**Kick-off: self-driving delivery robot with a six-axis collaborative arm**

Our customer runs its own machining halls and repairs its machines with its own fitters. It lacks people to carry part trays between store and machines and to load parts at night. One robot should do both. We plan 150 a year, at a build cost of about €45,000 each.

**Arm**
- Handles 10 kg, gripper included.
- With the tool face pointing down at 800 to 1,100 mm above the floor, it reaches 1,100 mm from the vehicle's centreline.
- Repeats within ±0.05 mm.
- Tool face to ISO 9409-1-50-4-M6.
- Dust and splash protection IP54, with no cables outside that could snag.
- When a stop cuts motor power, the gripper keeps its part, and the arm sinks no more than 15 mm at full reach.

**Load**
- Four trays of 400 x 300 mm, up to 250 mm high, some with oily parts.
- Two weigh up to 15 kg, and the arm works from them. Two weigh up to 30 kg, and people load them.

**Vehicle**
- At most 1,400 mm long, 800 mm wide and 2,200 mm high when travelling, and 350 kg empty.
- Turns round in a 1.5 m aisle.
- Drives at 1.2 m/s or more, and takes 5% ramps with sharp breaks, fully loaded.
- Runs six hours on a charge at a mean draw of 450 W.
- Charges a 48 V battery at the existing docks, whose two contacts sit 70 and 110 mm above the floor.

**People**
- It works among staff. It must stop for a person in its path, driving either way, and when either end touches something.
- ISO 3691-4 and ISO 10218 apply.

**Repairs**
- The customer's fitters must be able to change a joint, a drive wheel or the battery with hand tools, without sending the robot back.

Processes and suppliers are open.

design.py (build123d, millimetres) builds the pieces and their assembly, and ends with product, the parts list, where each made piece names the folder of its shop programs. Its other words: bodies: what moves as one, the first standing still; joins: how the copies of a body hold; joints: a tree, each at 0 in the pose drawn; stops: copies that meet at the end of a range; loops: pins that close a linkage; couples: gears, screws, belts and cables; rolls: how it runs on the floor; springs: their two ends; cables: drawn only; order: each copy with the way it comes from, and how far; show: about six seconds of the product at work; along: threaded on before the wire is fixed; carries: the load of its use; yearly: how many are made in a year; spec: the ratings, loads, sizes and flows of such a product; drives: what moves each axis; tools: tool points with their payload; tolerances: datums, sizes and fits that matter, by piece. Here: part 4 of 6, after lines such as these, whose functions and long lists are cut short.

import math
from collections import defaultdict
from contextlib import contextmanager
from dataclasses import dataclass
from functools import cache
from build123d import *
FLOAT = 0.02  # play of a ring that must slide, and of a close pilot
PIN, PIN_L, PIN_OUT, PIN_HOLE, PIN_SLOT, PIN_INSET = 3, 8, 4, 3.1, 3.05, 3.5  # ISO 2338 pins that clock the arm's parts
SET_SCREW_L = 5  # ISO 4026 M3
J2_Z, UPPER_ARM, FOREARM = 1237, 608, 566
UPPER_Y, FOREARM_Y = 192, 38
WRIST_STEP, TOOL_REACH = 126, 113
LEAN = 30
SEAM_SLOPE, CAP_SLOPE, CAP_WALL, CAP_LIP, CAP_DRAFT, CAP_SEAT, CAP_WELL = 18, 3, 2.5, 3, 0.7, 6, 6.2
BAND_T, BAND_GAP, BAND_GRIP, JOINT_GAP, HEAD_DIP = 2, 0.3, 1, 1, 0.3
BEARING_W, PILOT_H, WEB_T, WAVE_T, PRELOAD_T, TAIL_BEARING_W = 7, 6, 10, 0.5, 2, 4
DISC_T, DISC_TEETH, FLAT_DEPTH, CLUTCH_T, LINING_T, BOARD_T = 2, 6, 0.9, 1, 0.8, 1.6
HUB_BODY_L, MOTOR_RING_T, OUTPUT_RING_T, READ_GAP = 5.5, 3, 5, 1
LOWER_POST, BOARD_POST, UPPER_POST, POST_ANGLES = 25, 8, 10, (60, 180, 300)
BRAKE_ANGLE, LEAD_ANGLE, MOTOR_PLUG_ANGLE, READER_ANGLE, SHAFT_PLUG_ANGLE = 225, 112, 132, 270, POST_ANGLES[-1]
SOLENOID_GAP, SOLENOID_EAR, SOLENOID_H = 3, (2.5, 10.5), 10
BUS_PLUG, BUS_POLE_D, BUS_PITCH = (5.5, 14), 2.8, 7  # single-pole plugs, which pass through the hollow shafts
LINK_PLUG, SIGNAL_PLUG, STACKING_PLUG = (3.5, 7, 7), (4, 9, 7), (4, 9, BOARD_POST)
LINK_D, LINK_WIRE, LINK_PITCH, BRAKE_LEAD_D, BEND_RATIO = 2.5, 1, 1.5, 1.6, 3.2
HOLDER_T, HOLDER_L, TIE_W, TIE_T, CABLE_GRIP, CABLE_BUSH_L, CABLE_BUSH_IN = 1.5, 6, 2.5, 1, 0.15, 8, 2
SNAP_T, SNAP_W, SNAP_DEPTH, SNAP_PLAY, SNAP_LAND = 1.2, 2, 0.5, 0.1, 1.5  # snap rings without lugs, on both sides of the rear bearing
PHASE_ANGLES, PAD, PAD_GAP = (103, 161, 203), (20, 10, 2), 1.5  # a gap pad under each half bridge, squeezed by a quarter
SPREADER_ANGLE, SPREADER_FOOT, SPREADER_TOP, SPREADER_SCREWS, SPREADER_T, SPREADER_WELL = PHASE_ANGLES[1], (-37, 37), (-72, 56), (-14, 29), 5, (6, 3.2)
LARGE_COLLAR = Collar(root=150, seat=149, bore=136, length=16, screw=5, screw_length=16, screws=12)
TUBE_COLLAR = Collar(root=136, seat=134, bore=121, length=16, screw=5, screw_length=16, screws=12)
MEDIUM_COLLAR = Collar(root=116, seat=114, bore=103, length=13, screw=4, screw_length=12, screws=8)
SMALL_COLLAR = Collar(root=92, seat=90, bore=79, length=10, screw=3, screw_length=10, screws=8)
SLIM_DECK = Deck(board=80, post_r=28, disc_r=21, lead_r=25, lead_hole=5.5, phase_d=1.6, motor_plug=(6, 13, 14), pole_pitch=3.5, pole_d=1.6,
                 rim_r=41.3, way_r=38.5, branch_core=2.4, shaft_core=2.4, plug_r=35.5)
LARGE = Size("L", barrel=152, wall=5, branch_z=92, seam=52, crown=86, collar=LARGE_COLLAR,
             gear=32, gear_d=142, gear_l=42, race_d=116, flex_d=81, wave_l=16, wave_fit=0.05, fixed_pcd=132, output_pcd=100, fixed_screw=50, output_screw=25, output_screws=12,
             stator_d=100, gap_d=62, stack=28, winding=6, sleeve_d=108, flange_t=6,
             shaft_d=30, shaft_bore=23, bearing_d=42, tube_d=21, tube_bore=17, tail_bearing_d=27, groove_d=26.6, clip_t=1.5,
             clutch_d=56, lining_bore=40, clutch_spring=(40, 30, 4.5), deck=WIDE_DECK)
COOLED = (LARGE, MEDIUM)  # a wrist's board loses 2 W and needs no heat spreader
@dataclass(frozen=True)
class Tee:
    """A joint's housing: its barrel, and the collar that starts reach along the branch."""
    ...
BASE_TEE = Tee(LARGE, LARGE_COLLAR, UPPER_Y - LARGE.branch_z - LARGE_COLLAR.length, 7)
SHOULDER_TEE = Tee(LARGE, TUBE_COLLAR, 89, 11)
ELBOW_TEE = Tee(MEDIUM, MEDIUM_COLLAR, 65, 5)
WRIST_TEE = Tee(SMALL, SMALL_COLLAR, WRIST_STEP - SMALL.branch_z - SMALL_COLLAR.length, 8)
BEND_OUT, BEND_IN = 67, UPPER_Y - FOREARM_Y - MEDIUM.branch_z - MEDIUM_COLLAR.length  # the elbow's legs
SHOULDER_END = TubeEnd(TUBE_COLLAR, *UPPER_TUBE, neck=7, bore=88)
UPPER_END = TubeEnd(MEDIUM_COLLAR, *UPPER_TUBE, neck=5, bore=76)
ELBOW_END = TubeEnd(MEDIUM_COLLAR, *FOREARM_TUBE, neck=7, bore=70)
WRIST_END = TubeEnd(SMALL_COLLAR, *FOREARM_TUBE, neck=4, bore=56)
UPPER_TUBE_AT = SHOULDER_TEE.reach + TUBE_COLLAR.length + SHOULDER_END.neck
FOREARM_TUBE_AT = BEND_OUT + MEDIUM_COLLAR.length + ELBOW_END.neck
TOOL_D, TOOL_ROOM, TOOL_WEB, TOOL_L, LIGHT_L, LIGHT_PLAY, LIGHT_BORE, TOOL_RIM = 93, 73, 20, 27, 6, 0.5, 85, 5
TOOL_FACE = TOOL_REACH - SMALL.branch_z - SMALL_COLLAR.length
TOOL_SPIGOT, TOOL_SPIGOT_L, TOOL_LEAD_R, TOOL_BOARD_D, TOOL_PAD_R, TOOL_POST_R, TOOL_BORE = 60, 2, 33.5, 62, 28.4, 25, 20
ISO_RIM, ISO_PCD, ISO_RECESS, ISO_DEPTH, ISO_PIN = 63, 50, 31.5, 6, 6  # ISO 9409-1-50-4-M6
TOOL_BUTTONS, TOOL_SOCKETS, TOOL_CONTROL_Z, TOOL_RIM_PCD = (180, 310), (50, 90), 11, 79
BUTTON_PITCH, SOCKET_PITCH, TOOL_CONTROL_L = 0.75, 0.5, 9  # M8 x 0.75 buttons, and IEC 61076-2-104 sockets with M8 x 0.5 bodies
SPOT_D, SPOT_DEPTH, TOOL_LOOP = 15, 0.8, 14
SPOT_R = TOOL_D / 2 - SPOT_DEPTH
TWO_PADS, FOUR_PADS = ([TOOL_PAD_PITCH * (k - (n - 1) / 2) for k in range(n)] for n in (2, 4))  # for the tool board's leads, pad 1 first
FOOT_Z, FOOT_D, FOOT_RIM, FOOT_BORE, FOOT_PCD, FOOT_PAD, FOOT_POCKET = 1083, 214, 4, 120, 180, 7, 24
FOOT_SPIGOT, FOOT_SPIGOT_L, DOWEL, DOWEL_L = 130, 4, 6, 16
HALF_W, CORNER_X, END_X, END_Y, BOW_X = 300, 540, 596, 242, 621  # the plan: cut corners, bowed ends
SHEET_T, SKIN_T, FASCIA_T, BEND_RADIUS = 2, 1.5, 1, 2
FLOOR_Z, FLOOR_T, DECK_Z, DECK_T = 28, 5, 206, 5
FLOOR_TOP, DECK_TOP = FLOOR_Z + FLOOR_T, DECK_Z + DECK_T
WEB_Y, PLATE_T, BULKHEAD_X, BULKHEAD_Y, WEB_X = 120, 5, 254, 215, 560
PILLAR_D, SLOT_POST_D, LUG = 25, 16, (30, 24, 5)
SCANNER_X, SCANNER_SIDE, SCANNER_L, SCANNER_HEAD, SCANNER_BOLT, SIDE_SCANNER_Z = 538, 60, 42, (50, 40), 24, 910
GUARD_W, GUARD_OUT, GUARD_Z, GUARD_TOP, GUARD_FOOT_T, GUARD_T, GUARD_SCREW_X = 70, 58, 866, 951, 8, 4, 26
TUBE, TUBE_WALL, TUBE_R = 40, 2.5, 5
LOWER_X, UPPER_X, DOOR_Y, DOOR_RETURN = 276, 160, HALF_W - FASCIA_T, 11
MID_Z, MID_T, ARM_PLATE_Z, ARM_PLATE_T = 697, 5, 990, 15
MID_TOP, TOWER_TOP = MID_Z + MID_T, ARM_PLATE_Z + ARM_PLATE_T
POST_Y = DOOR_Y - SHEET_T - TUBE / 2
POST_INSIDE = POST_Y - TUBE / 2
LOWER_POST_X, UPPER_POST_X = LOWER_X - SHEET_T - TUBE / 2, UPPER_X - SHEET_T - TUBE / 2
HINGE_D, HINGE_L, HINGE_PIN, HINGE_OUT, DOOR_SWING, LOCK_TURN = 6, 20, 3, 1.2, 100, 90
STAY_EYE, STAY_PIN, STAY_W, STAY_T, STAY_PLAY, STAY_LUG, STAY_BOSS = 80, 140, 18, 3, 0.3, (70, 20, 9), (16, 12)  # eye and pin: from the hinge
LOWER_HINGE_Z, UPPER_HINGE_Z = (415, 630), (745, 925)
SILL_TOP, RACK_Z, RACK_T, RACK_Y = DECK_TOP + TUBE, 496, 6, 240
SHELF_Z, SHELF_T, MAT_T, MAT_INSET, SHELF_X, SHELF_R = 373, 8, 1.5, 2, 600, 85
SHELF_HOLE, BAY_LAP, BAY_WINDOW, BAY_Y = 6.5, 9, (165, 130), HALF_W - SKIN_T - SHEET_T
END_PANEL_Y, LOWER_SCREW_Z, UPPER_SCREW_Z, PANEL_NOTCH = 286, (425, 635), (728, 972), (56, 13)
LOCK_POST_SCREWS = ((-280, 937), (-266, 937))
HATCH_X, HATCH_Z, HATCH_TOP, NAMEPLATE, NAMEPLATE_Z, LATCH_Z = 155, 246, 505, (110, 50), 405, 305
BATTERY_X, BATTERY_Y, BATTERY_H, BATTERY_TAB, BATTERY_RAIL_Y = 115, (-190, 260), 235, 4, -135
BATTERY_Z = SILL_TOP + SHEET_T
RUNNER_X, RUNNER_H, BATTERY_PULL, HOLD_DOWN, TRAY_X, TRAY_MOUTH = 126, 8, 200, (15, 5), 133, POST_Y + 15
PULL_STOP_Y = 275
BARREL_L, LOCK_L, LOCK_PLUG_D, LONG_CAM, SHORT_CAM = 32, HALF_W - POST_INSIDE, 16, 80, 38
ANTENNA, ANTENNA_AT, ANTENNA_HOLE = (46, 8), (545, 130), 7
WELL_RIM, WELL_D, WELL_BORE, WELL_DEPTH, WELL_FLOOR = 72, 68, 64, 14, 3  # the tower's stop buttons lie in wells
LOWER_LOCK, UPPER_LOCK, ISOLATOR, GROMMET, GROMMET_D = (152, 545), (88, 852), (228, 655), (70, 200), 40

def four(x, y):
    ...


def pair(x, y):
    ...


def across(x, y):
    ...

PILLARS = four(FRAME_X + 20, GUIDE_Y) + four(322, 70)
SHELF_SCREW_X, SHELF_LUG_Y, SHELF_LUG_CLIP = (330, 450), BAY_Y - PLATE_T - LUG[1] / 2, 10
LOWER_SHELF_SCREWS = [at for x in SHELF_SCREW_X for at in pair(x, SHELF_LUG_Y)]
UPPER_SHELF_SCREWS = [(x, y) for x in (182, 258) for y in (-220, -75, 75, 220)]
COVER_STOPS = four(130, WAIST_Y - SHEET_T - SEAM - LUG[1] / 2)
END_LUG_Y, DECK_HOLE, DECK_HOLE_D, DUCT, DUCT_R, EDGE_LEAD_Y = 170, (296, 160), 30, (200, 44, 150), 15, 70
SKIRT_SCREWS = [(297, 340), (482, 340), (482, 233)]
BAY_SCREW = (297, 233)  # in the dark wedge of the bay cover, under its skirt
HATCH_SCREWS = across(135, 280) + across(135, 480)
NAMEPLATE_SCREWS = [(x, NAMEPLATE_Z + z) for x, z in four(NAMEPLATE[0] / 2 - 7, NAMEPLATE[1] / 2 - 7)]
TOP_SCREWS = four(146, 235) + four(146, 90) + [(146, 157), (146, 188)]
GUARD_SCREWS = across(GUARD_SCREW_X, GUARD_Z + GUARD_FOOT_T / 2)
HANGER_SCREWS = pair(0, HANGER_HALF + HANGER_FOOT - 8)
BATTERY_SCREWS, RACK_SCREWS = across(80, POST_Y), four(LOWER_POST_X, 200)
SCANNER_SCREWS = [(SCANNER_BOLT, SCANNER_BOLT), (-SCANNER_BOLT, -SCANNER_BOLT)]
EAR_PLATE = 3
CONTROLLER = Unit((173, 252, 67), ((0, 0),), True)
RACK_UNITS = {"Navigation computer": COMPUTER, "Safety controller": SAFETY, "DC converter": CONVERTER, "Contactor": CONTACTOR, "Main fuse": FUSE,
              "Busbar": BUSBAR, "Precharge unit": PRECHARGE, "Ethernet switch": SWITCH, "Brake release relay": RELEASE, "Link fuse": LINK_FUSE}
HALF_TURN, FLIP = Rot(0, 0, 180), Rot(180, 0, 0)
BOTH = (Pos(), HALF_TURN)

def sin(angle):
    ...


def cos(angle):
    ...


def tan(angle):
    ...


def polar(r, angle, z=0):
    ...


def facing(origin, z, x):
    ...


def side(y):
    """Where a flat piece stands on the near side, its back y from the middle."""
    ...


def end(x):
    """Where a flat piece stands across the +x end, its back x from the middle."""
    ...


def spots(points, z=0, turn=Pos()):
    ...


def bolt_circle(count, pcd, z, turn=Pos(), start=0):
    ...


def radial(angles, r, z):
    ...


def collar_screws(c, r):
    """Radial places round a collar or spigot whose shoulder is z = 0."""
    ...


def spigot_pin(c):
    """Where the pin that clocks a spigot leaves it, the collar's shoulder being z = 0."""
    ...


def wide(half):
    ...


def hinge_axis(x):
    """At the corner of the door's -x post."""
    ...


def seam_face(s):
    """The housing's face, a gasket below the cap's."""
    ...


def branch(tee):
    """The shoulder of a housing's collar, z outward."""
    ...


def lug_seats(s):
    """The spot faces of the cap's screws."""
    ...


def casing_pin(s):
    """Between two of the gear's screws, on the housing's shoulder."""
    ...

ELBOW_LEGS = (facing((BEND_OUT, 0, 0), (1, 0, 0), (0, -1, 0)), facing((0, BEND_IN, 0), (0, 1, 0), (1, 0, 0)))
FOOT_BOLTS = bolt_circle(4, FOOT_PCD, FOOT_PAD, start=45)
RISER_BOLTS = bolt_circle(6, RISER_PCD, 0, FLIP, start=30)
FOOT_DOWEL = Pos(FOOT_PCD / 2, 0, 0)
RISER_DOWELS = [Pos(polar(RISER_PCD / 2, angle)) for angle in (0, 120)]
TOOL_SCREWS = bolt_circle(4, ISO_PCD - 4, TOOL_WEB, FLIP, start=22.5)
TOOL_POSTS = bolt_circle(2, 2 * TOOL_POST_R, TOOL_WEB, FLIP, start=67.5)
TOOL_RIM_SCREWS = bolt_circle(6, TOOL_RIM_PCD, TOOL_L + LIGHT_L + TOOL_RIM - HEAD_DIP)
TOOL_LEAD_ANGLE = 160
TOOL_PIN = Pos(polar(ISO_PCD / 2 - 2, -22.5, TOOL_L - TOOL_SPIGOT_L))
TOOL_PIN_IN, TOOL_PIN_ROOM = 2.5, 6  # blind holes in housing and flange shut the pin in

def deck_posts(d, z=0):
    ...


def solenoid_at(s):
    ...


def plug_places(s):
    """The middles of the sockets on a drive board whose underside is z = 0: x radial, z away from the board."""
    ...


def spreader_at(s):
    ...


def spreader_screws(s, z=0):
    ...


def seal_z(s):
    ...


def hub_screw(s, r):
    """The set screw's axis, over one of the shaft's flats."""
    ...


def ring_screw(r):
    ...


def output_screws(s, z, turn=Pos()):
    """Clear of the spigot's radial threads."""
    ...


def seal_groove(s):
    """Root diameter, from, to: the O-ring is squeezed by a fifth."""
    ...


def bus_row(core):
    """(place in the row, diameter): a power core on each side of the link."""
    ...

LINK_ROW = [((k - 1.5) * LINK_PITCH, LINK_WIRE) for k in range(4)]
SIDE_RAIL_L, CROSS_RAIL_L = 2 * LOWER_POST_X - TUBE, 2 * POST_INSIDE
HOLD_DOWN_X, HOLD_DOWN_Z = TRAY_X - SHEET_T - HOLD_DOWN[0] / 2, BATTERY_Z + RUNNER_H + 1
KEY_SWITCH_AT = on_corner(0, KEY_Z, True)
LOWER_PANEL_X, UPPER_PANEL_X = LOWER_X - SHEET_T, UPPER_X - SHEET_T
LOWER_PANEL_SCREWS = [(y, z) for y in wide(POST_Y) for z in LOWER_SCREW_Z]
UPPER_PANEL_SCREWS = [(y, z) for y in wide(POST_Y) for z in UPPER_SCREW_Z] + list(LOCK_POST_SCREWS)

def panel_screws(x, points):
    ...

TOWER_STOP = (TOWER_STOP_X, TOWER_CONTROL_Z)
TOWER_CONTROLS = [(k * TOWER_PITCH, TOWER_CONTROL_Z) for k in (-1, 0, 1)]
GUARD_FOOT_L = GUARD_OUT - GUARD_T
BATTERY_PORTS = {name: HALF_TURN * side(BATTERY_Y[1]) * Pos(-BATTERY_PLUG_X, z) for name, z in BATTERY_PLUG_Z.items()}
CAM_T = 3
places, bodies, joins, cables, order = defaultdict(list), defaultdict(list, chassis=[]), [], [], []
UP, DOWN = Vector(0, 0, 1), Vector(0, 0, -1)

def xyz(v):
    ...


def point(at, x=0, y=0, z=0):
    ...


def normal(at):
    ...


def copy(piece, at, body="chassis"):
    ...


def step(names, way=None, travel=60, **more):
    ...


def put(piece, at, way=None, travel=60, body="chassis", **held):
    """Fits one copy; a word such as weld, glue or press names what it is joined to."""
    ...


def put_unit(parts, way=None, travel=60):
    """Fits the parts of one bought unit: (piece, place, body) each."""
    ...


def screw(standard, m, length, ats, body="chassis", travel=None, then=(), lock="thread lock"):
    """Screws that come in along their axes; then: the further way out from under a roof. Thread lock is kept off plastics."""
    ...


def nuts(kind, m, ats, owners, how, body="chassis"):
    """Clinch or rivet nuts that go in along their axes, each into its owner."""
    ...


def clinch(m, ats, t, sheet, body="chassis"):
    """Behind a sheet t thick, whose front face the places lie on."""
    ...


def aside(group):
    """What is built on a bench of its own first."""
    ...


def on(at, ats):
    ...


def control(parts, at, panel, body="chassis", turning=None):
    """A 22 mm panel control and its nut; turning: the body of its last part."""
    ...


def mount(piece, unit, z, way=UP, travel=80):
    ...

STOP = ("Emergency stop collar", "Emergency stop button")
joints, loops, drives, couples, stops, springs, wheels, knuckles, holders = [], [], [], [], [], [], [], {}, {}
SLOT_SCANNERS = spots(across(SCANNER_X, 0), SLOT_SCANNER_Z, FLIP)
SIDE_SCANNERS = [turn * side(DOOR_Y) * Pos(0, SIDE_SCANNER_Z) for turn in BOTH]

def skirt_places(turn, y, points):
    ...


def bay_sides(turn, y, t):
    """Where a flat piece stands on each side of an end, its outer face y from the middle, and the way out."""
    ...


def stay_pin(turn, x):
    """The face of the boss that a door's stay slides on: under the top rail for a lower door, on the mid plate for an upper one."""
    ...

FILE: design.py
def weld_tower():
    along_x = lambda y, top: facing((-SIDE_RAIL_L / 2, y, top - TUBE / 2), (1, 0, 0), UP)
    along_y = lambda x, top: facing((x, -POST_INSIDE, top - TUBE / 2), (0, 1, 0), UP)
    with aside("tower frame") as group:
        deck = put("Deck", Pos(0, 0, DECK_Z))
        for at in spots(COVER_STOPS, DECK_Z - LUG[2]):
            put("Cover lug", at, DOWN, 20, weld=deck)
        posts = {(x, y): put("Lower post", Pos(x, y, DECK_TOP) * BOTH[x < 0], UP, weld=deck) for x, y in four(LOWER_POST_X, POST_Y)}
        row = lambda axis, at: [name for spot, name in posts.items() if spot[axis] == at]
        crosses = [put("Cross rail", along_y(x, SILL_TOP), (x, 0, 0), weld=[deck, *row(0, x)]) for x in wide(LOWER_POST_X)]
        put("Side rail", along_x(-POST_Y, SILL_TOP), (0, -1, 0), weld=[deck, *row(1, -POST_Y)])
        sill = put("Battery sill", along_x(POST_Y, SILL_TOP), (0, 1, 0), weld=[deck, *row(1, POST_Y)])
        rail = put("Side rail", along_x(BATTERY_RAIL_Y, SILL_TOP), UP, weld=crosses)
        tray = put("Battery tray", facing((0, TRAY_MOUTH, SILL_TOP), (0, -1, 0), (1, 0, 0)), UP, weld=[sill, rail])
        put("Battery stop", side(-BATTERY_Y[0]) * Pos(0, SILL_TOP), UP, weld=tray)
        for x in wide(HOLD_DOWN_X):
            put("Hold-down rail", Pos(x, 0, HOLD_DOWN_Z), UP, weld=tray)
        racks = {x: put("Cross rail", along_y(x, RACK_Z), (x, 0, 0), weld=row(0, x)) for x in wide(LOWER_POST_X)}
        rails = [put("Side rail", along_x(y, MID_Z), UP, weld=row(1, y)) for y in wide(POST_Y)]
        mid = put("Mid plate", Pos(0, 0, MID_Z), UP, weld=[*posts.values(), *rails])
        uppers = {(x, y): put("Upper lock post" if x * y < 0 else "Upper post", Pos(x, y, MID_TOP) * BOTH[x < 0], UP, weld=mid) for x, y in four(UPPER_POST_X, POST_Y)}
        for turn, sign in zip(BOTH, (-1, 1)):
            put("Scanner rail", turn * side(POST_INSIDE - MID_T) * Pos(0, SIDE_SCANNER_Z), UP, 130,
                weld=[name for (_, y), name in uppers.items() if y * sign > 0])
        put("Arm plate", Pos(0, 0, ARM_PLATE_Z), UP, weld=list(uppers.values()))
        for turn, sign in zip(BOTH, (1, -1)):
            shelf_wall = put("Shelf wall", turn, UP, 170, weld=deck)
            frames = [put("Bay frame", at, UP, 170, weld=[deck, shelf_wall]) for at, _ in bay_sides(turn, BAY_Y, PLATE_T)]
            for frame, hand, lay in zip(frames, (-1, 1), (FLIP, Pos(0, 0, -LUG[2]))):
                put("Shelf lug", turn * Pos(0, hand * SHELF_LUG_Y, SHELF_Z) * lay, UP, 20, weld=[frame, posts[sign * LOWER_POST_X, sign * hand * POST_Y]])
        for turn, top_rail in zip(BOTH, rails):
            for at, owner in ((stay_pin(turn, LOWER_X), top_rail), (stay_pin(turn, UPPER_X), mid)):
                put("Stay boss", at * Pos(0, 0, -STAY_BOSS[1]), normal(at), 20, weld=owner)
        for turn, sign in zip(BOTH, (-1, 1)):
            for post, x, heights in ((posts[sign * LOWER_POST_X, sign * POST_Y], LOWER_X, LOWER_HINGE_Z),
                                     (uppers[sign * UPPER_POST_X, sign * POST_Y], UPPER_X, UPPER_HINGE_Z)):
                for z in heights:
                    knuckles[turn is HALF_TURN, z] = put("Hinge knuckle", turn * Pos(*hinge_axis(x), z) * Rot(0, 0, 45), (sign, sign, 0), 10, weld=post)
        # after welding and coating
        for row_of_posts, heights in ((posts, LOWER_SCREW_Z), (uppers, UPPER_SCREW_Z)):
            sites = [(Pos(x, y, z) * BOTH[x < 0] * end(TUBE / 2), post) for (x, y), post in row_of_posts.items() for z in heights]
            nuts("Rivet nut", 4, *zip(*sites), "crimp")
        for turn, sign in zip(BOTH, (1, -1)):
            nuts("Rivet nut", 4, on(turn * end(UPPER_PANEL_X), spots(LOCK_POST_SCREWS)), uppers[sign * UPPER_POST_X, -sign * POST_Y], "crimp")
            put("Antenna", turn * Pos(*ANTENNA_AT, DECK_Z), DOWN, 20, glue=deck)
        nuts("Rivet nut", 5, spots(RACK_SCREWS, RACK_Z), [racks[x] for x, _ in RACK_SCREWS], "crimp")
        nuts("Rivet nut", 6, spots(BATTERY_SCREWS, SILL_TOP), sill, "crimp")
        for at in spots(four(*DECK_HOLE), DECK_Z):
            put("Deck grommet", at, UP, 10)
    step(group, UP, 100)
    for sign in (1, -1):
        screw("ISO4762", 10, 25, spots([p for p in PILLARS if p[0] * sign > 0], DECK_TOP), travel=200, then=[(sign * 600, 0, 0)])


def fit_electrics():
    battery = put("Battery", Pos(0, 0, BATTERY_Z), (0, 1, 0), 500)
    screw("ISO4762", 6, 20, spots(BATTERY_SCREWS, BATTERY_Z + BATTERY_TAB))
    screw("ISO4762", 6, 12, spots(across(HOLD_DOWN_X, PULL_STOP_Y), HOLD_DOWN_Z + HOLD_DOWN[1]), lock=None)
    for piece, at in zip(("Battery plug", "Charge plug"), BATTERY_PORTS.values()):
        put(piece, at, normal(at), 40, press=battery)  # it latches in its socket
    with aside("electrical plate") as group:
        put("Electrical plate", Pos(0, 0, RACK_Z))
        for at in spots(across(DUCT[0], 0), RACK_Z):
            put("Duct grommet", at, UP, 10)
        for piece, unit in RACK_UNITS.items():
            mount(piece, unit, RACK_Z + RACK_T)
    step(group, path=[[0, 0, 5], [900, 0, 0]])
    for sign in (1, -1):
        screw("ISO7380", 5, 16, spots([p for p in RACK_SCREWS if p[0] * sign > 0], RACK_Z + RACK_T), then=[(sign * 500, 0, 0)])
    mount("Arm controller", CONTROLLER, MID_TOP, (1, 0, 0), 380)
    for k, at in enumerate(SLOT_SCANNERS, 1):
        seat = Pos(at.position.X, 0, DECK_TOP)
        with aside(f"slot scanner {k}") as group:
            put("Scanner hanger", facing(seat.position, (1, 0, 0), (0, 1, 0)))
            put_unit([("Scanner", at), ("Scanner window", at)], DOWN)
            screw("ISO7380", 3, 6, on(at, spots(SCANNER_SCREWS, -SCANNER_L - SHEET_T, FLIP)))
        step(group, UP, 240)
        screw("ISO7380", 4, 6, on(seat, spots(HANGER_SCREWS, SHEET_T)), lock="nylon patch")
    for at in SIDE_SCANNERS:
        put_unit([("Scanner", at), ("Scanner window", at)], normal(at))
        screw("ISO7380", 3, 10, on(at, spots(SCANNER_SCREWS, -SCANNER_L - MID_T, FLIP)))
    with aside("riser") as group:
        riser = put("Riser", Pos(0, 0, TOWER_TOP))
        for at in RISER_DOWELS:
            put("Dowel", Pos(0, 0, TOWER_TOP - DOWEL_L / 2) * at, DOWN, 20, press=riser)
    step(group, UP)
    screw("ISO4762", 10, 35, on(Pos(0, 0, ARM_PLATE_Z), RISER_BOLTS))


ISOLATOR_AT = HALF_TURN * end(LOWER_PANEL_X + SKIN_T) * Pos(*ISOLATOR)


@contextmanager
def hinged_door(name, piece, turn, x, heights, lock_at, cam):
    """Builds a door aside, hangs it on its post, fits its stay and locks it; the with block adds what the door carries."""
    lock, lock_face, axis = f"{name} lock", turn * side(HALF_W) * Pos(*lock_at), [turn * Pos(*hinge_axis(x), z) for z in heights]
    out, cam_at, stay, pin_at = normal(lock_face), lock_face * Pos(0, 0, -LOCK_L), f"{name} stay", stay_pin(turn, x)
    eye_at = pin_at * Pos(STAY_EYE - STAY_PIN, 0)
    with aside(name) as group:
        door = put(piece, turn, body=name)
        leaves = [put("Hinge knuckle", at * FLIP, -normal(turn * end(0)), 10, name, weld=door) for at in axis]
        put("Stay lug", Pos(point(eye_at, z=-PLATE_T / 2)) * turn * Pos(0, 0, -PLATE_T / 2), -out, 10, name, weld=door)
        yield door
        barrel_copy, plug = control(["Cam lock", "Lock plug"], lock_face, SHEET_T + FASCIA_T, name, lock)
    step(group, out, 80)
    for at, z in zip(axis, heights):
        put("Hinge pin", at, UP, 2 * HINGE_L + 2, press=knuckles[turn is HALF_TURN, z])
    strap, _, pin = parts = copy("Door stay", eye_at, stay), copy("Stay screw, thread lock", eye_at, name), copy("Stay screw, thread lock", pin_at)
    for part in parts:  # through the tower's open end
        step([part], path=[xyz(normal(eye_at) * 15), xyz(out * -80), xyz(point(turn, -500))])
    put(cam, cam_at, -out, 10, lock)
    put("Lock washer", cam_at * Pos(0, 0, -CAM_T) * FLIP, -out, 10, lock)
    screw("ISO7380", 5, 8, [cam_at * Pos(0, 0, -CAM_T - 1) * FLIP], lock)
    joints.append({"name": name, "type": "hinge", "on": "chassis", "moves": name, "at": xyz(axis[0].position), "axis": [0, 0, -1],
                   "range": [0, DOOR_SWING], "after": {lock: LOCK_TURN}, "holds_by": "hand"})
    joints.append({"name": lock, "type": "hinge", "on": name, "moves": lock, "at": xyz(point(lock_face, z=-LOCK_L / 2)), "axis": xyz(-out),
                   "range": [0, LOCK_TURN], "holds_by": [barrel_copy, plug]})
    joints.append({"name": stay, "type": "hinge", "on": name, "moves": stay, "at": xyz(point(eye_at, z=STAY_T / 2)), "axis": [0, 0, 1]})
    loops.append({"between": [stay, "chassis"], "type": "slot", "at": xyz(point(pin_at, z=STAY_T / 2)), "axis": [0, 0, 1], "along": xyz(normal(turn * end(0)))})
    stops.append({"joint": name, "at": DOOR_SWING, "between": [strap, pin]})
    stops.extend({"joint": lock, "at": angle, "between": [plug, barrel_copy]} for angle in (0, LOCK_TURN))

def fit_shelves(word, z, t, points, way_out):
    """Each with its mat glued on; the screws come in by way_out and go up through a plate t thick."""
    for k, turn in enumerate(BOTH, 1):
        with aside(f"{word.lower()} shelf {k}") as group:
            shelf = put(f"{word} shelf", turn * Pos(0, 0, z))
            put(f"{word} shelf mat", turn * Pos(0, 0, z + SHELF_T), UP, 10, glue=shelf)
        step(group, normal(turn * end(0)), 450)
        for sign in (1, -1):
            screw("ISO7380", 5, 12, on(turn, spots([p for p in points if p[1] * sign > 0], z - t, FLIP)), travel=40, then=[point(turn, way_out[0], sign * way_out[1])])


def fit_panels():
    panel = SHEET_T + FASCIA_T
    for near, turn in zip((True, False), BOTH):
        word, back, face = "Near" if near else "Far", turn * side(DOOR_Y), turn * side(HALF_W)
        out, lower, upper = normal(face), f"{word.lower()} lower door", f"{word.lower()} upper door"
        with hinged_door(lower, f"{word} lower door", turn, LOWER_X, LOWER_HINGE_Z, LOWER_LOCK, "Long lock cam") as door:
            clinch(4, on(back, spots(HATCH_SCREWS)) * (not near), SHEET_T, door, lower)
            put(f"{word} side panel", back, out, 10, lower, glue=door)
            for at, parts in zip(spots(TOWER_CONTROLS) * near, (("Button bezel", "Start button"), ("Button bezel", "Power button"), ("Service socket",))):
                control(parts, face * at, panel, lower)
        put("Stop well", face * Pos(*TOWER_STOP), out, 30, lower, glue=door)
        control(STOP, face * Pos(*TOWER_STOP, -WELL_DEPTH), WELL_FLOOR, lower)
        with hinged_door(upper, "Upper door", turn, UPPER_X, UPPER_HINGE_Z, UPPER_LOCK, "Short lock cam") as door:
            put("Upper side panel", back, out, 10, upper, glue=door)
            put("Guard foot", face * Pos(0, GUARD_Z + GUARD_FOOT_T / 2), out, 10, upper)
            screw("ISO7380", 3, 10, on(face, spots(GUARD_SCREWS, -panel, FLIP)), upper)
            put("Scanner guard", face * Pos(0, 0, GUARD_FOOT_L), out, 10, upper)
            screw("ISO10642", 3, 10, on(face, spots(GUARD_SCREWS, GUARD_OUT)), upper)
    with aside("hatch") as hatch:
        clinch(3, on(back, spots(NAMEPLATE_SCREWS, SKIN_T)), SKIN_T, put("Battery hatch", back, body=lower), lower)
        put("Nameplate", back * Pos(0, 0, SKIN_T), out, 10, lower)
        screw("ISO7380", 3, 4, on(back, spots(NAMEPLATE_SCREWS, SKIN_T + FASCIA_T)), lower)
        control(["Hatch handle"], back * Pos(0, LATCH_Z, SKIN_T), SKIN_T, lower)
    step(hatch, out, 30)
    screw("ISO7380", 4, 6, on(back, spots(HATCH_SCREWS, SKIN_T)), lower, lock="nylon patch")
    for k, turn in enumerate(BOTH, 1):
        put("End skirt", turn, normal(turn * end(0)), 110, glue=f"Shelf wall-{k}")
        control(["Key switch"], turn * KEY_SWITCH_AT, SKIN_T + SHEET_T)
        put("Upper end panel", turn * end(UPPER_PANEL_X), normal(turn * end(0)), 20)
    screw("ISO7380", 4, 12, panel_screws(UPPER_PANEL_X + SKIN_T, UPPER_PANEL_SCREWS))
    fit_shelves("Upper", MID_TOP, MID_T, UPPER_SHELF_SCREWS, (400, 0))
    put("Lower end panel", end(LOWER_PANEL_X), (1, 0, 0), 20)
    with aside("isolator panel") as group:
        put("Isolator end panel", HALF_TURN * end(LOWER_PANEL_X))
        control(["Main isolator"], ISOLATOR_AT, SKIN_T)
    step(group, (-1, 0, 0), 60)
    screw("ISO7380", 4, 12, panel_screws(LOWER_PANEL_X + SKIN_T, LOWER_PANEL_SCREWS))
    fit_shelves("Lower", SHELF_Z, LUG[2], LOWER_SHELF_SCREWS, (0, 60))
    for turn in BOTH:
        for piece, y, t in (("Bay cover", HALF_W - SKIN_T, SHEET_T), ("Side skirt", HALF_W, SKIN_T)):
            for at, way in bay_sides(turn, y, t):
                put(piece, at, way, 20)
        screw("ISO7380", 4, 8, skirt_places(turn, HALF_W, SKIRT_SCREWS) + skirt_places(turn, HALF_W - SKIN_T, [BAY_SCREW]), lock="nylon patch")
    with aside("top cover") as group:
        put("Top cover", Pos(0, 0, TOWER_TOP))
        put("Pendant grommet", Pos(*GROMMET, TOWER_TOP), UP, 10)
    step(group, UP, 100)
    screw("ISO7380", 4, 8, spots(TOP_SCREWS, TOWER_TOP + SHEET_T))


ARM_WAY = Vector(-sin(LEAN), 0, cos(LEAN))
SHOULDER = Vector(0, UPPER_Y, J2_Z)
ELBOW = SHOULDER + ARM_WAY * UPPER_ARM
BEND = Vector(ELBOW.X, FOREARM_Y, ELBOW.Z)
WRIST_1 = BEND + Vector(FOREARM, 0, 0)
WRIST_2 = WRIST_1 + Vector(0, WRIST_STEP, 0)
WRIST_3 = WRIST_2 + Vector(0, 0, WRIST_STEP)
RATIO = 101  # a 100:1 gear with its flexspline held and its rigid ring as the output


@dataclass(frozen=True)
class Axle:
    """An axis of the arm: where its branch crosses it, the ways to its cap, its branch and its output's pin, and its bodies."""

    name: str
    housing: str
    tee: Tee
    centre: Vector
    to_cap: tuple
    to_branch: tuple
    to_pin: tuple
    case: str
    output: str
    posed: float

    at = property(lambda a: facing(a.centre - Vector(a.to_cap) * a.tee.size.branch_z, a.to_cap, a.to_branch))
    out = property(lambda a: facing(a.at.position, a.to_cap, a.to_pin))
    socket = property(lambda a: a.at * branch(a.tee))
    shoulder = property(lambda a: a.out * Pos(0, 0, -a.tee.size.collar.length))
    board = property(lambda a: a.at * Pos(0, 0, a.tee.size.board_z))
    leads = property(lambda a: a.board * Rot(0, 0, SHAFT_PLUG_ANGLE) * Pos(0, 0, BOARD_T))
    bush = property(lambda a: a.at * Rot(0, 0, SHAFT_PLUG_ANGLE) * Pos(0, 0, CABLE_BUSH_IN - a.tee.size.collar.length))


J1 = Axle("J1 base", "Base housing", BASE_TEE, Vector(0, 0, J2_Z), (0, 0, 1), (0, 1, 0), (1, 0, 0), "shoulder", "chassis", 0)
J2 = Axle("J2 shoulder", "Shoulder housing", SHOULDER_TEE, SHOULDER, (0, 1, 0), tuple(ARM_WAY), (0, 0, 1), "upper arm", "shoulder", -LEAN)
J3 = Axle("J3 elbow", "Elbow housing", ELBOW_TEE, ELBOW, (0, 1, 0), tuple(-ARM_WAY), (1, 0, 0), "upper arm", "forearm", 90 + LEAN)
J4 = Axle("J4 wrist 1", "Wrist housing", WRIST_TEE, WRIST_1, (0, -1, 0), (-1, 0, 0), (0, 0, -1), "forearm", "wrist 1", 0)
J5 = Axle("J5 wrist 2", "Wrist housing", WRIST_TEE, WRIST_2, (0, 0, -1), (0, -1, 0), (-1, 0, 0), "wrist 1", "wrist 2", 0)
J6 = Axle("J6 wrist 3", "Wrist housing", WRIST_TEE, WRIST_3, (-1, 0, 0), (0, 0, -1), (0, 0, -1), "wrist 2", "tool", 0)
AXLES = (J1, J2, J3, J4, J5, J6)
RATINGS = {"L": (270, 430, 180), "M": (125, 200, 225), "S": (40, 70, 225)}  # lasting and peak N m, degrees a second
TOOL_AT = J6.at * Pos(0, 0, -SMALL_COLLAR.length) * FLIP
TOOL_BOARD_AT = TOOL_AT * Pos(0, 0, TOOL_WEB - UPPER_POST - BOARD_T)
TOOL_PLUG_AT = TOOL_BOARD_AT * FLIP * Rot(0, 0, SHAFT_PLUG_ANGLE)


def clocking_pin(at, owner, body, depth=PIN_L - PIN_OUT):
    """Pressed into a hole whose mouth is at."""
    put("Clocking pin", at * Pos(0, 0, -depth), normal(at), 10, body, press=owner)


def set_screw(at, body):
    """Its tip is at."""
    put("Set screw M3x5, thread lock", at * Pos(0, 0, SET_SCREW_L), normal(at), 15, body)


def build_joint(j):
    """One joint module, built and tested on its own. The gear's screws are grade 12.9."""
    s, at, out, rotor, case, output = j.tee.size, j.at, j.out, f"{j.name[:2]} rotor", j.case, j.output
    back, front, z, t = normal(at), -normal(at), lambda z: at * Pos(0, 0, z), s.tag
    bearing = lambda where, outer: [(f"Bearing inner ring {t}", where, rotor), (f"Bearing outer ring {t}", where, outer)]
    with aside(f"{j.name[:2]} motor shaft") as spindle:
        shaft = put(f"Input shaft {t}", at, body=rotor)
        magnets = put(f"Motor rotor {t}", z(s.stack_z), back, 90, rotor, glue=shaft)
    with aside(f"{j.name[:2]} seal") as seal:
        plate = put(f"Seal plate {t}", at, body=case)
        put(f"Shaft seal {t}", z(seal_z(s)), front, 10, case, press=plate)
    linings = []
    for word, washer_z, lining_z in (("front", s.clutch_z, s.disc_z - LINING_T), ("back", s.spring_z - CLUTCH_T, s.disc_z + DISC_T)):
        with aside(f"{j.name[:2]} {word} clutch plate") as lined:
            washer = put(f"Clutch washer {t}", z(washer_z), body=rotor)
            lining = put(f"Friction lining {t}", z(lining_z), back if word == "front" else front, 10, rotor, glue=washer)
        linings.append(lined)
    with aside(f"{j.name[:2]} encoder hub") as encoder:
        hub = put(f"Encoder hub {t}", at, body=rotor)
        put(f"Motor encoder ring {t}", z(s.ring_seat_z), back, 15, rotor, glue=hub)
        tail = put_unit([(f"Tail bearing outer ring {t}", z(s.tail_bearing_z), rotor), (f"Tail bearing inner ring {t}", z(s.tail_bearing_z), output)], back, 15)
    with aside(f"{j.name[:2]} motor") as motor:
        casing = put(f"Motor casing {t}", at, body=case)
        clocking_pin(at * casing_pin(s), casing, case)
        rear = put_unit(bearing(z(s.rear_z), case), front, 70)
        step([bore_ring := copy(f"Bore snap ring {t}", z(s.rear_z - SNAP_T), case)], in_place="opened")
        stator = put(f"Motor stator {t}", at, front, 100, case, glue=casing)
        put(f"Lead grommet {t}", at * Pos(polar(s.deck.lead_r, LEAD_ANGLE, s.back_z)), back, 20, case, press=casing)
        step(spindle, front, 130)  # a sleeve through the casing's back bears the inner ring while the shaft is pressed in
        step([shaft_ring := copy(f"Shaft snap ring {t}", z(s.rear_z + BEARING_W), rotor)], in_place="opened")
        step(seal, front, 60)
        step(linings[0], back, 40)
        disc = put(f"Brake disc {t}", z(s.disc_z), back, 40, f"{j.name[:2]} brake disc")
        step(linings[1], back, 40)
        put("Base clutch wave spring" if j is J1 else f"Clutch wave spring {t}", z(s.spring_z), back, 40, rotor)
        put(f"Clutch washer {t}", z(s.clip_z - CLUTCH_T), back, 40, rotor)
        step([clip := copy(f"Circlip {t}", z(s.clip_z), rotor)], in_place="opened")
        step(encoder, back, 20)
        set_screw(at * hub_screw(s, s.flat_y), rotor)
    with aside(f"{j.name[:2]} output") as flange_set:
        flange = put(f"Output flange {t}", out, body=output)
        clocking_pin(j.shoulder * spigot_pin(s.collar), flange, output)
        tube = put(f"Output shaft {t}", out, front, 160, output, press=flange)
        put(f"O-ring {t}", out * Pos(0, 0, sum(seal_groove(s)[1:]) / 2), back, 150, output)
        put(f"Bearing wave spring {t}", out * Pos(0, 0, PILOT_H - BEARING_W - PRELOAD_T), back, 150, output)
    with aside(f"{j.name[:2]} drive board") as electronics:
        board, plugs = put(f"Drive board {t}", j.board, body=case), plug_places(s)
        sockets = [(piece, plugs[way] * Pos(0, k * BUS_PITCH)) for way in ("shaft", "branch") for k, piece in ((-1, "Bus plug"), (0, "Link plug"), (1, "Bus plug"))]
        for piece, plug in [*sockets, (f"Motor plug {t}", plugs["motor"]), ("Signal plug", plugs["brake"]), ("Stacking plug", plugs["encoder"])]:
            put(piece, j.board * plug, normal(j.board * plug), 15, case, solder=board)
    with aside(j.name) as module:
        put(j.housing, at, body=case)
        step(motor, front, 130)
        flexspline, rigid, wave = put_unit([(f"Flexspline and outer bearing ring {t}", at, case),
                                            (f"Circular spline and inner bearing ring {t}", out, output), (f"Wave generator {t}", at, rotor)], front)
        screw("ISO4762", s.screw, s.fixed_screw, on(at, bolt_circle(s.screws, s.fixed_pcd, s.head_z, FLIP)), case)
        nose = put_unit(bearing(z(PILOT_H - BEARING_W), output), front, 15)
        step(flange_set, front, 160)
        screw("ISO4762", s.screw, s.output_screw, on(out, output_screws(s, -s.collar.length, FLIP)), output)
        put("Brake solenoid", at * solenoid_at(s), back, 80, case)
        screw("ISO4762", 3, 8, on(at * solenoid_at(s), spots(pair(*SOLENOID_EAR), EAR_PLATE)), case)
        step([copy("Long standoff", post, case) for post in on(at, deck_posts(s.deck, s.back_z))], back, 80)
        put(f"Encoder reader {t}", z(s.reader_z), back, 70, case)
        put(f"Output encoder ring {t}", z(s.reader_z + BOARD_T + READ_GAP), back, 70, output)
        set_screw(z(s.reader_z + BOARD_T + READ_GAP) * ring_screw((s.tail_d - FLOAT) / 2), output)
        step([copy("Board standoff", post, case) for post in on(at, deck_posts(s.deck, s.reader_z + BOARD_T))], back, 70)
        put(f"Shaft liner {t}", out * Pos(0, 0, s.tail_z), back, 20, output, press=tube)
        if s in COOLED:
            spreader = put(f"Heat spreader {t}", at * spreader_at(s), back, 70, case)
            screw("ISO4762", 3, 35, on(at * spreader_at(s), spreader_screws(s, s.spreader_h - SPREADER_WELL[1])), case, 70)
            for angle in PHASE_ANGLES:
                put("Gap pad", z(s.board_z - PAD_GAP) * Rot(0, 0, angle) * Pos(s.spreader_r - (PAD[0] + 1) / 2, 0), back, 50, case, glue=spreader)
        step(electronics, back, 70)
        *heads, stem = on(j.board, deck_posts(s.deck, BOARD_T))
        put("Short standoff", stem, back, 20, case)
        holders[j.name] = put(f"Cable holder {t}", stem * Rot(0, 0, SHAFT_PLUG_ANGLE) * Pos(0, 0, UPPER_POST), back, 20, case)
        screw("ISO7380", 3, 6, heads, case)
        screw("ISO7380", 3, 6, [stem * Pos(0, 0, UPPER_POST + HOLDER_T)], case, lock="nylon patch")
        put("Tool cable bush" if j is J6 else f"Cable bush {t}", j.bush, front, 20, output, press=tube)
    # the rotor's bearings are sealed, clearance C3; the rear one locates the shaft both ways, each ring between a shoulder and a snap ring
    joins.extend([[clip, shaft, "snap"], [shaft_ring, shaft, "snap"], [bore_ring, casing, "snap"],
                  [rear[0], shaft, "press"], [nose[0], shaft, "press"], [wave, shaft, "press"],
                  [rear[1], casing, "press"], [plate, casing, "press"], [tail[0], hub, "glue"]])
    parent, child = (output, case) if j in (J1, J2) else (case, output)
    axis = [abs(c) for c in j.to_cap]
    # a full turn each way from the arm's zero; the controller stops short of where links meet
    joints.append({"name": j.name, "type": "hinge", "on": parent, "moves": child, "at": xyz(point(at, z=s.gear_l / 2)),
                   "axis": axis, "range": [-360 - j.posed, 360 - j.posed]})
    joints.append({"name": rotor, "type": "hinge", "on": case, "moves": rotor, "at": xyz(point(at, z=s.rear_z + BEARING_W / 2)), "axis": axis})
    joints.append({"name": f"{j.name[:2]} brake clutch", "type": "hinge", "on": rotor, "moves": f"{j.name[:2]} brake disc",
                   "at": xyz(point(at, z=s.disc_z + DISC_T / 2)), "axis": axis, "holds_by": [lining, disc]})
    couples.append({"follows": rotor, "drive": j.name, "ratio": -RATIO if j in (J1, J2) else RATIO,
                    "between": [wave, flexspline if child == case else rigid], "unit": True})
    drives.append({"joint": j.name, "by": [stator, magnets], **dict(zip(("rated", "peak", "speed"), RATINGS[t])), "brake": True})
    return module


BANDS = {LARGE_COLLAR: "Large band", TUBE_COLLAR: "Shoulder band", MEDIUM_COLLAR: "Medium band", SMALL_COLLAR: "Small band"}


def close_collar(c, at, owner, body):
    """Screws through the collar whose shoulder is at, and the band over them."""
    screw("ISO10642", c.screw, c.screw_length, on(at, collar_screws(c, c.seat / 2 - HEAD_DIP)), body, 40)
    step([band := copy(BANDS[c], at, body)], in_place="opened")
    joins.append([band, owner, "press"])  # it is stretched on


def build_link(name, root, root_end, tip, tip_end, tube_at, body):
    """A tube with a fitting bonded into each end, in a jig that lines up their pins."""
    with aside(name.lower()) as link:
        tube = put(name, tube_at, body=body)
        for at, (piece, e) in ((root, root_end), (tip, tip_end)):
            clocking_pin(at * spigot_pin(e.collar), put(piece, at, -normal(at), body=body, glue=tube), body)
    return link


def build_arm():
    foot_at, bend_at = Pos(0, 0, FOOT_Z), Pos(BEND)
    fore_root, bend_in = on(bend_at, ELBOW_LEGS)
    put("Dowel", foot_at * FOOT_DOWEL * Pos(0, 0, -DOWEL_L / 2), UP, 20, press="Riser-1")
    foot = put("Foot", foot_at, UP, 30)
    screw("ISO4762", 8, 25, on(foot_at, FOOT_BOLTS))
    step(build_joint(J1), UP, 40)
    close_collar(LARGE_COLLAR, J1.shoulder, foot, "chassis")
    step(build_joint(J2), normal(J1.socket), 40)
    close_collar(LARGE_COLLAR, J1.socket, "Base housing-1", J1.case)
    step(build_link("Upper arm tube", J2.socket, ("Shoulder tube end", SHOULDER_END), J3.socket, ("Upper tube end", UPPER_END),
                    J2.socket * Pos(0, 0, UPPER_TUBE_AT - SHOULDER_TEE.reach), J2.case), ARM_WAY, 40)
    close_collar(TUBE_COLLAR, J2.socket, "Shoulder housing-1", J2.case)
    step(build_joint(J3), ARM_WAY, 40)
    close_collar(MEDIUM_COLLAR, J3.socket, "Elbow housing-1", J3.case)
    bend = put("Elbow bend", bend_at, -normal(bend_in), 40, J3.output)
    close_collar(MEDIUM_COLLAR, bend_in, bend, J3.output)
    step(build_link("Forearm tube", fore_root, ("Elbow tube end", ELBOW_END), J4.socket, ("Wrist tube end", WRIST_END),
                    fore_root * Pos(0, 0, FOREARM_TUBE_AT - BEND_OUT), J4.case), normal(fore_root), 40)
    close_collar(MEDIUM_COLLAR, fore_root, bend, J4.case)
    for k, j in enumerate((J4, J5, J6), 1):
        step(build_joint(j), -normal(j.socket), 40)
        close_collar(SMALL_COLLAR, j.socket, f"Wrist housing-{k}", j.case)
    out = normal(TOOL_AT)
    with aside("tool board") as electronics:
        board = put("Tool board", TOOL_BOARD_AT, body="tool")
        put("Angled link plug", TOOL_PLUG_AT, -out, 15, "tool", solder=board)
    with aside("tool end") as tool:
        housing = put("Tool housing", TOOL_AT, body="tool")
        put("LED ring", TOOL_AT * Pos(0, 0, TOOL_L), out, 20, "tool", glue=housing)
        light = put("Light ring", TOOL_AT * Pos(0, 0, TOOL_L), out, 20, "tool", glue=housing)
        clocking_pin(TOOL_AT * TOOL_PIN, housing, "tool", TOOL_PIN_IN)
        flange = put("Tool flange", TOOL_AT, out, 20, "tool", glue=light)  # a bead of clear neutral silicone seals the gap over the ring
        put("Tool plug", TOOL_AT * Pos(0, 0, TOOL_FACE - ISO_DEPTH), out, 20, "tool", press=flange)
        screw("ISO4762", 5, 12, on(TOOL_AT, TOOL_SCREWS), "tool")
        screw("ISO10642", 3, 16, on(TOOL_AT, TOOL_RIM_SCREWS), "tool", lock="nylon patch")
        for piece, angles in (("Teach button", TOOL_BUTTONS), ("Tool socket", TOOL_SOCKETS)):
            for at in on(TOOL_AT, radial(angles, SPOT_R, TOOL_CONTROL_Z)):
                put(piece, at, normal(at), 15, "tool")
        step([copy("Short standoff", at, "tool") for at in on(TOOL_AT, TOOL_POSTS)], -out, 40)
        step(electronics, -out, 40)
        screw("ISO7380", 3, 6, [TOOL_AT * at * Pos(0, 0, UPPER_POST + BOARD_T) for at in TOOL_POSTS], "tool")
    step(tool, out, 30)
    close_collar(SMALL_COLLAR, TOOL_AT * FLIP, housing, "tool")
    for j, housing in zip(AXLES, ("Base housing-1", "Shoulder housing-1", "Elbow housing-1", *(f"Wrist housing-{k}" for k in (1, 2, 3)))):
        deck, tie = j.tee.size.deck, "Tool cable tie" if j is J6 else "Shoulder cable tie" if j.tee.size is LARGE else "Cable tie"
        step([tie := copy(tie, j.leads * Pos(deck.holder_r, 0, deck.saddle_h), j.case)], in_place="tied")
        joins.append([tie, holders[j.name], "tie"])
        put(f"Cap gasket {j.tee.size.tag}", j.at * seam_face(j.tee.size).location, normal(j.at), 70, j.case, glue=housing)
        put(f"Joint cap {j.tee.size.tag}", j.at, normal(j.at), 70, j.case)
        screw("ISO4762", 3, 12, [j.at * seat * Pos(0, 0, CAP_SEAT) for seat in lug_seats(j.tee.size)], j.case, 70, lock="nylon patch")


def cable(d, *legs, finish="black rubber"):
    """A cable along corners, each leg a body and its corners; every corner is rounded to over three diameters."""
    corners = [(body, Vector(p)) for body, *points in legs for p in points]
    ways = [(b - a).normalized() for (_, a), (_, b) in zip(corners, corners[1:])]
    through = [(*corners[0], ways[0])]
    for (body, p), before, after in zip(corners[1:], ways, ways[1:]):
        reach = BEND_RATIO * d * tan(before.get_angle(after) / 2)
        through += [(body, p - before * reach, before), (body, p + after * reach, after)]
    through.append((*corners[-1], ways[-1]))
    kept = [b for a, b in zip([None, *through], through) if a is None or (b[1] - a[1]).length > 0.5]
    cables.append({"d": d, "finish": finish, "through": [[body, xyz(p), xyz(way)] for body, p, way in kept]})


def wire_arm():
    """The bus is two fine-stranded cores in thin-wall ETFE with the link's four wires between them. They are loose, with no jacket, and wind round each other
    as a joint turns. A tie on the case and a bush in the output shaft keep the twist between them, where the bow over the shaft gives them slack."""
    def core(j, way, k):
        """Diameter, place in the row, and the top of the plug; k is 0 for the link."""
        v, d = bus_row(getattr(j.tee.size.deck, f"{way}_core"))[k + 1]
        return d, v, BUS_PLUG[1] if k else LINK_PLUG[2]

    def through_joint(j, pole, h, v, level):
        """From a plug's pole, over the cable holder, down the hollow shaft and into its bush."""
        d = j.tee.size.deck
        way = ((d.plug_r, pole, h), (d.plug_r, pole, level), (d.holder_r + HOLDER_L, v, level), (0, v, level))
        return [(j.case, *(point(j.leads, *p) for p in way)), (j.output, point(j.bush, 0, v, CABLE_BUSH_L))]

    def down_shaft(j, k):
        _, v, h = core(j, "shaft", k)
        return [*through_joint(j, k * BUS_PITCH, h, v, j.tee.size.deck.run_h), (j.output, point(j.bush, 0, v, -CABLE_BUSH_IN))]

    def to_branch(j, k):
        """From the board, round its rim and down to the branch."""
        s, d, top = j.tee.size, j.tee.size.deck, j.board * Pos(0, 0, BOARD_T)
        (_, v, h), rise = core(j, "branch", k), BUS_PLUG[1] + d.bend
        way = ((d.inlet_r, k * BUS_PITCH, h), (d.inlet_r, k * BUS_PITCH, rise), (d.way_r, v, rise), (d.way_r, v, s.branch_z - s.board_z - BOARD_T))
        return [(j.case, *(point(top, *p) for p in way))]

    backward = lambda legs: [(body, *reversed(points)) for body, *points in reversed(legs)]
    top = MID_TOP + CONTROLLER.size[2]
    for k, finish in ((-1, "red rubber"), (0, "grey rubber"), (1, "black rubber")):
        bus = lambda j, way, *legs: cable(core(j, way, k)[0], *legs, finish=finish)
        bus(J1, "shaft", *down_shaft(J1, k), ("chassis", (6 * k, 0, top + 80), (10 * k, 95, top + 80), (10 * k, 95, top)))
        bus(J2, "shaft", *down_shaft(J2, k), *backward(to_branch(J1, k)))
        bus(J3, "branch", *to_branch(J2, k), *backward(to_branch(J3, k)))
        bus(J3, "shaft", *down_shaft(J3, k), (J3.output, BEND + Vector(0, 35, 3 * k), BEND + Vector(35, 0, 3 * k)), *backward(to_branch(J4, k)))
        bus(J4, "shaft", *down_shaft(J4, k), *backward(to_branch(J5, k)))
        bus(J5, "shaft", *down_shaft(J5, k), *backward(to_branch(J6, k)))
    # the link's wires go on alone to the tool board, with a loop behind it that lets the tool end be plugged in and taken off
    for (v, d), colour in zip(LINK_ROW, ("red", "black", "yellow", "green")):
        r, high, low = TOOL_LOOP - v, LINK_PLUG[0] + 2, LINK_PLUG[0] / 2
        loop = ((0, v, high), (-r, v, high), (-r, r, high), (r, r, low), (r, v, low), (LINK_PLUG[2] / 2, v, low))
        cable(d, *through_joint(J6, v, LINK_PLUG[2], v, SLIM_DECK.saddle_h + d / 2), ("tool", *(point(TOOL_PLUG_AT, *p) for p in loop)), finish=f"{colour} rubber")
    for j in AXLES:
        s, d, plugs = j.tee.size, j.tee.size.deck, {name: j.board * at for name, at in plug_places(j.tee.size).items()}

        def round_rim(size, angle, start, v, plug, height):
            """Up from the motor's back, out to the board's rim, and over it to a plug on top."""
            frame, rise = j.at * Rot(0, 0, angle), height + BEND_RATIO * size
            way = (*start, (d.rim_r, v, s.reader_z), (d.rim_r, v, s.board_z + BOARD_T + rise))
            cable(size, (j.case, *(point(frame, *p) for p in way), point(plug, z=rise), point(plug, z=height)))

        for k, pole in zip((-1, 0, 1), d.poles):
            x, y, _ = polar(0.6 * d.phase_d, 180 - 120 * k)
            round_rim(d.phase_d, LEAD_ANGLE, [(d.lead_r + x, y, z) for z in (s.winding_z, s.back_z + 9)], k * d.phase_d, plugs["motor"] * Pos(0, pole), d.motor_plug[2])
        round_rim(BRAKE_LEAD_D, BRAKE_ANGLE, [(d.disc_r + 16, 0, s.back_z + SOLENOID_H + z) for z in (0, 4)], 0, plugs["brake"], SIGNAL_PLUG[2])
    # red goes to pad 1 and black to pad 2; of each tool socket's four wires these two, its supply, are drawn
    r, z = TOOL_PAD_R, TOOL_WEB - UPPER_POST
    for y, socket_y, finish in zip(TWO_PADS, FOUR_PADS, ("red rubber", "black rubber")):
        way = ((r, z), (r, z + 2), (TOOL_LEAD_R, TOOL_WEB - 2), (TOOL_LEAD_R, TOOL_L + 1))
        cable(1, ("tool", *(point(TOOL_AT * Rot(0, 0, TOOL_LEAD_ANGLE), x, y, h) for x, h in way)), finish=finish)
        for angle in TOOL_BUTTONS + TOOL_SOCKETS:
            way = ((r, z), (r + 2, TOOL_CONTROL_Z + 1), (SPOT_R - TOOL_CONTROL_L, TOOL_CONTROL_Z + 1))
            cable(1, ("tool", *(point(TOOL_AT * Rot(0, 0, angle), x, socket_y if angle in TOOL_SOCKETS else y, h) for x, h in way)), finish=finish)


DOOR_LOOP_X = -205
CHARGE_DIP_X = WEB_X + 3.5  # the upper charging lead bends down clear of the caster bridge's edge
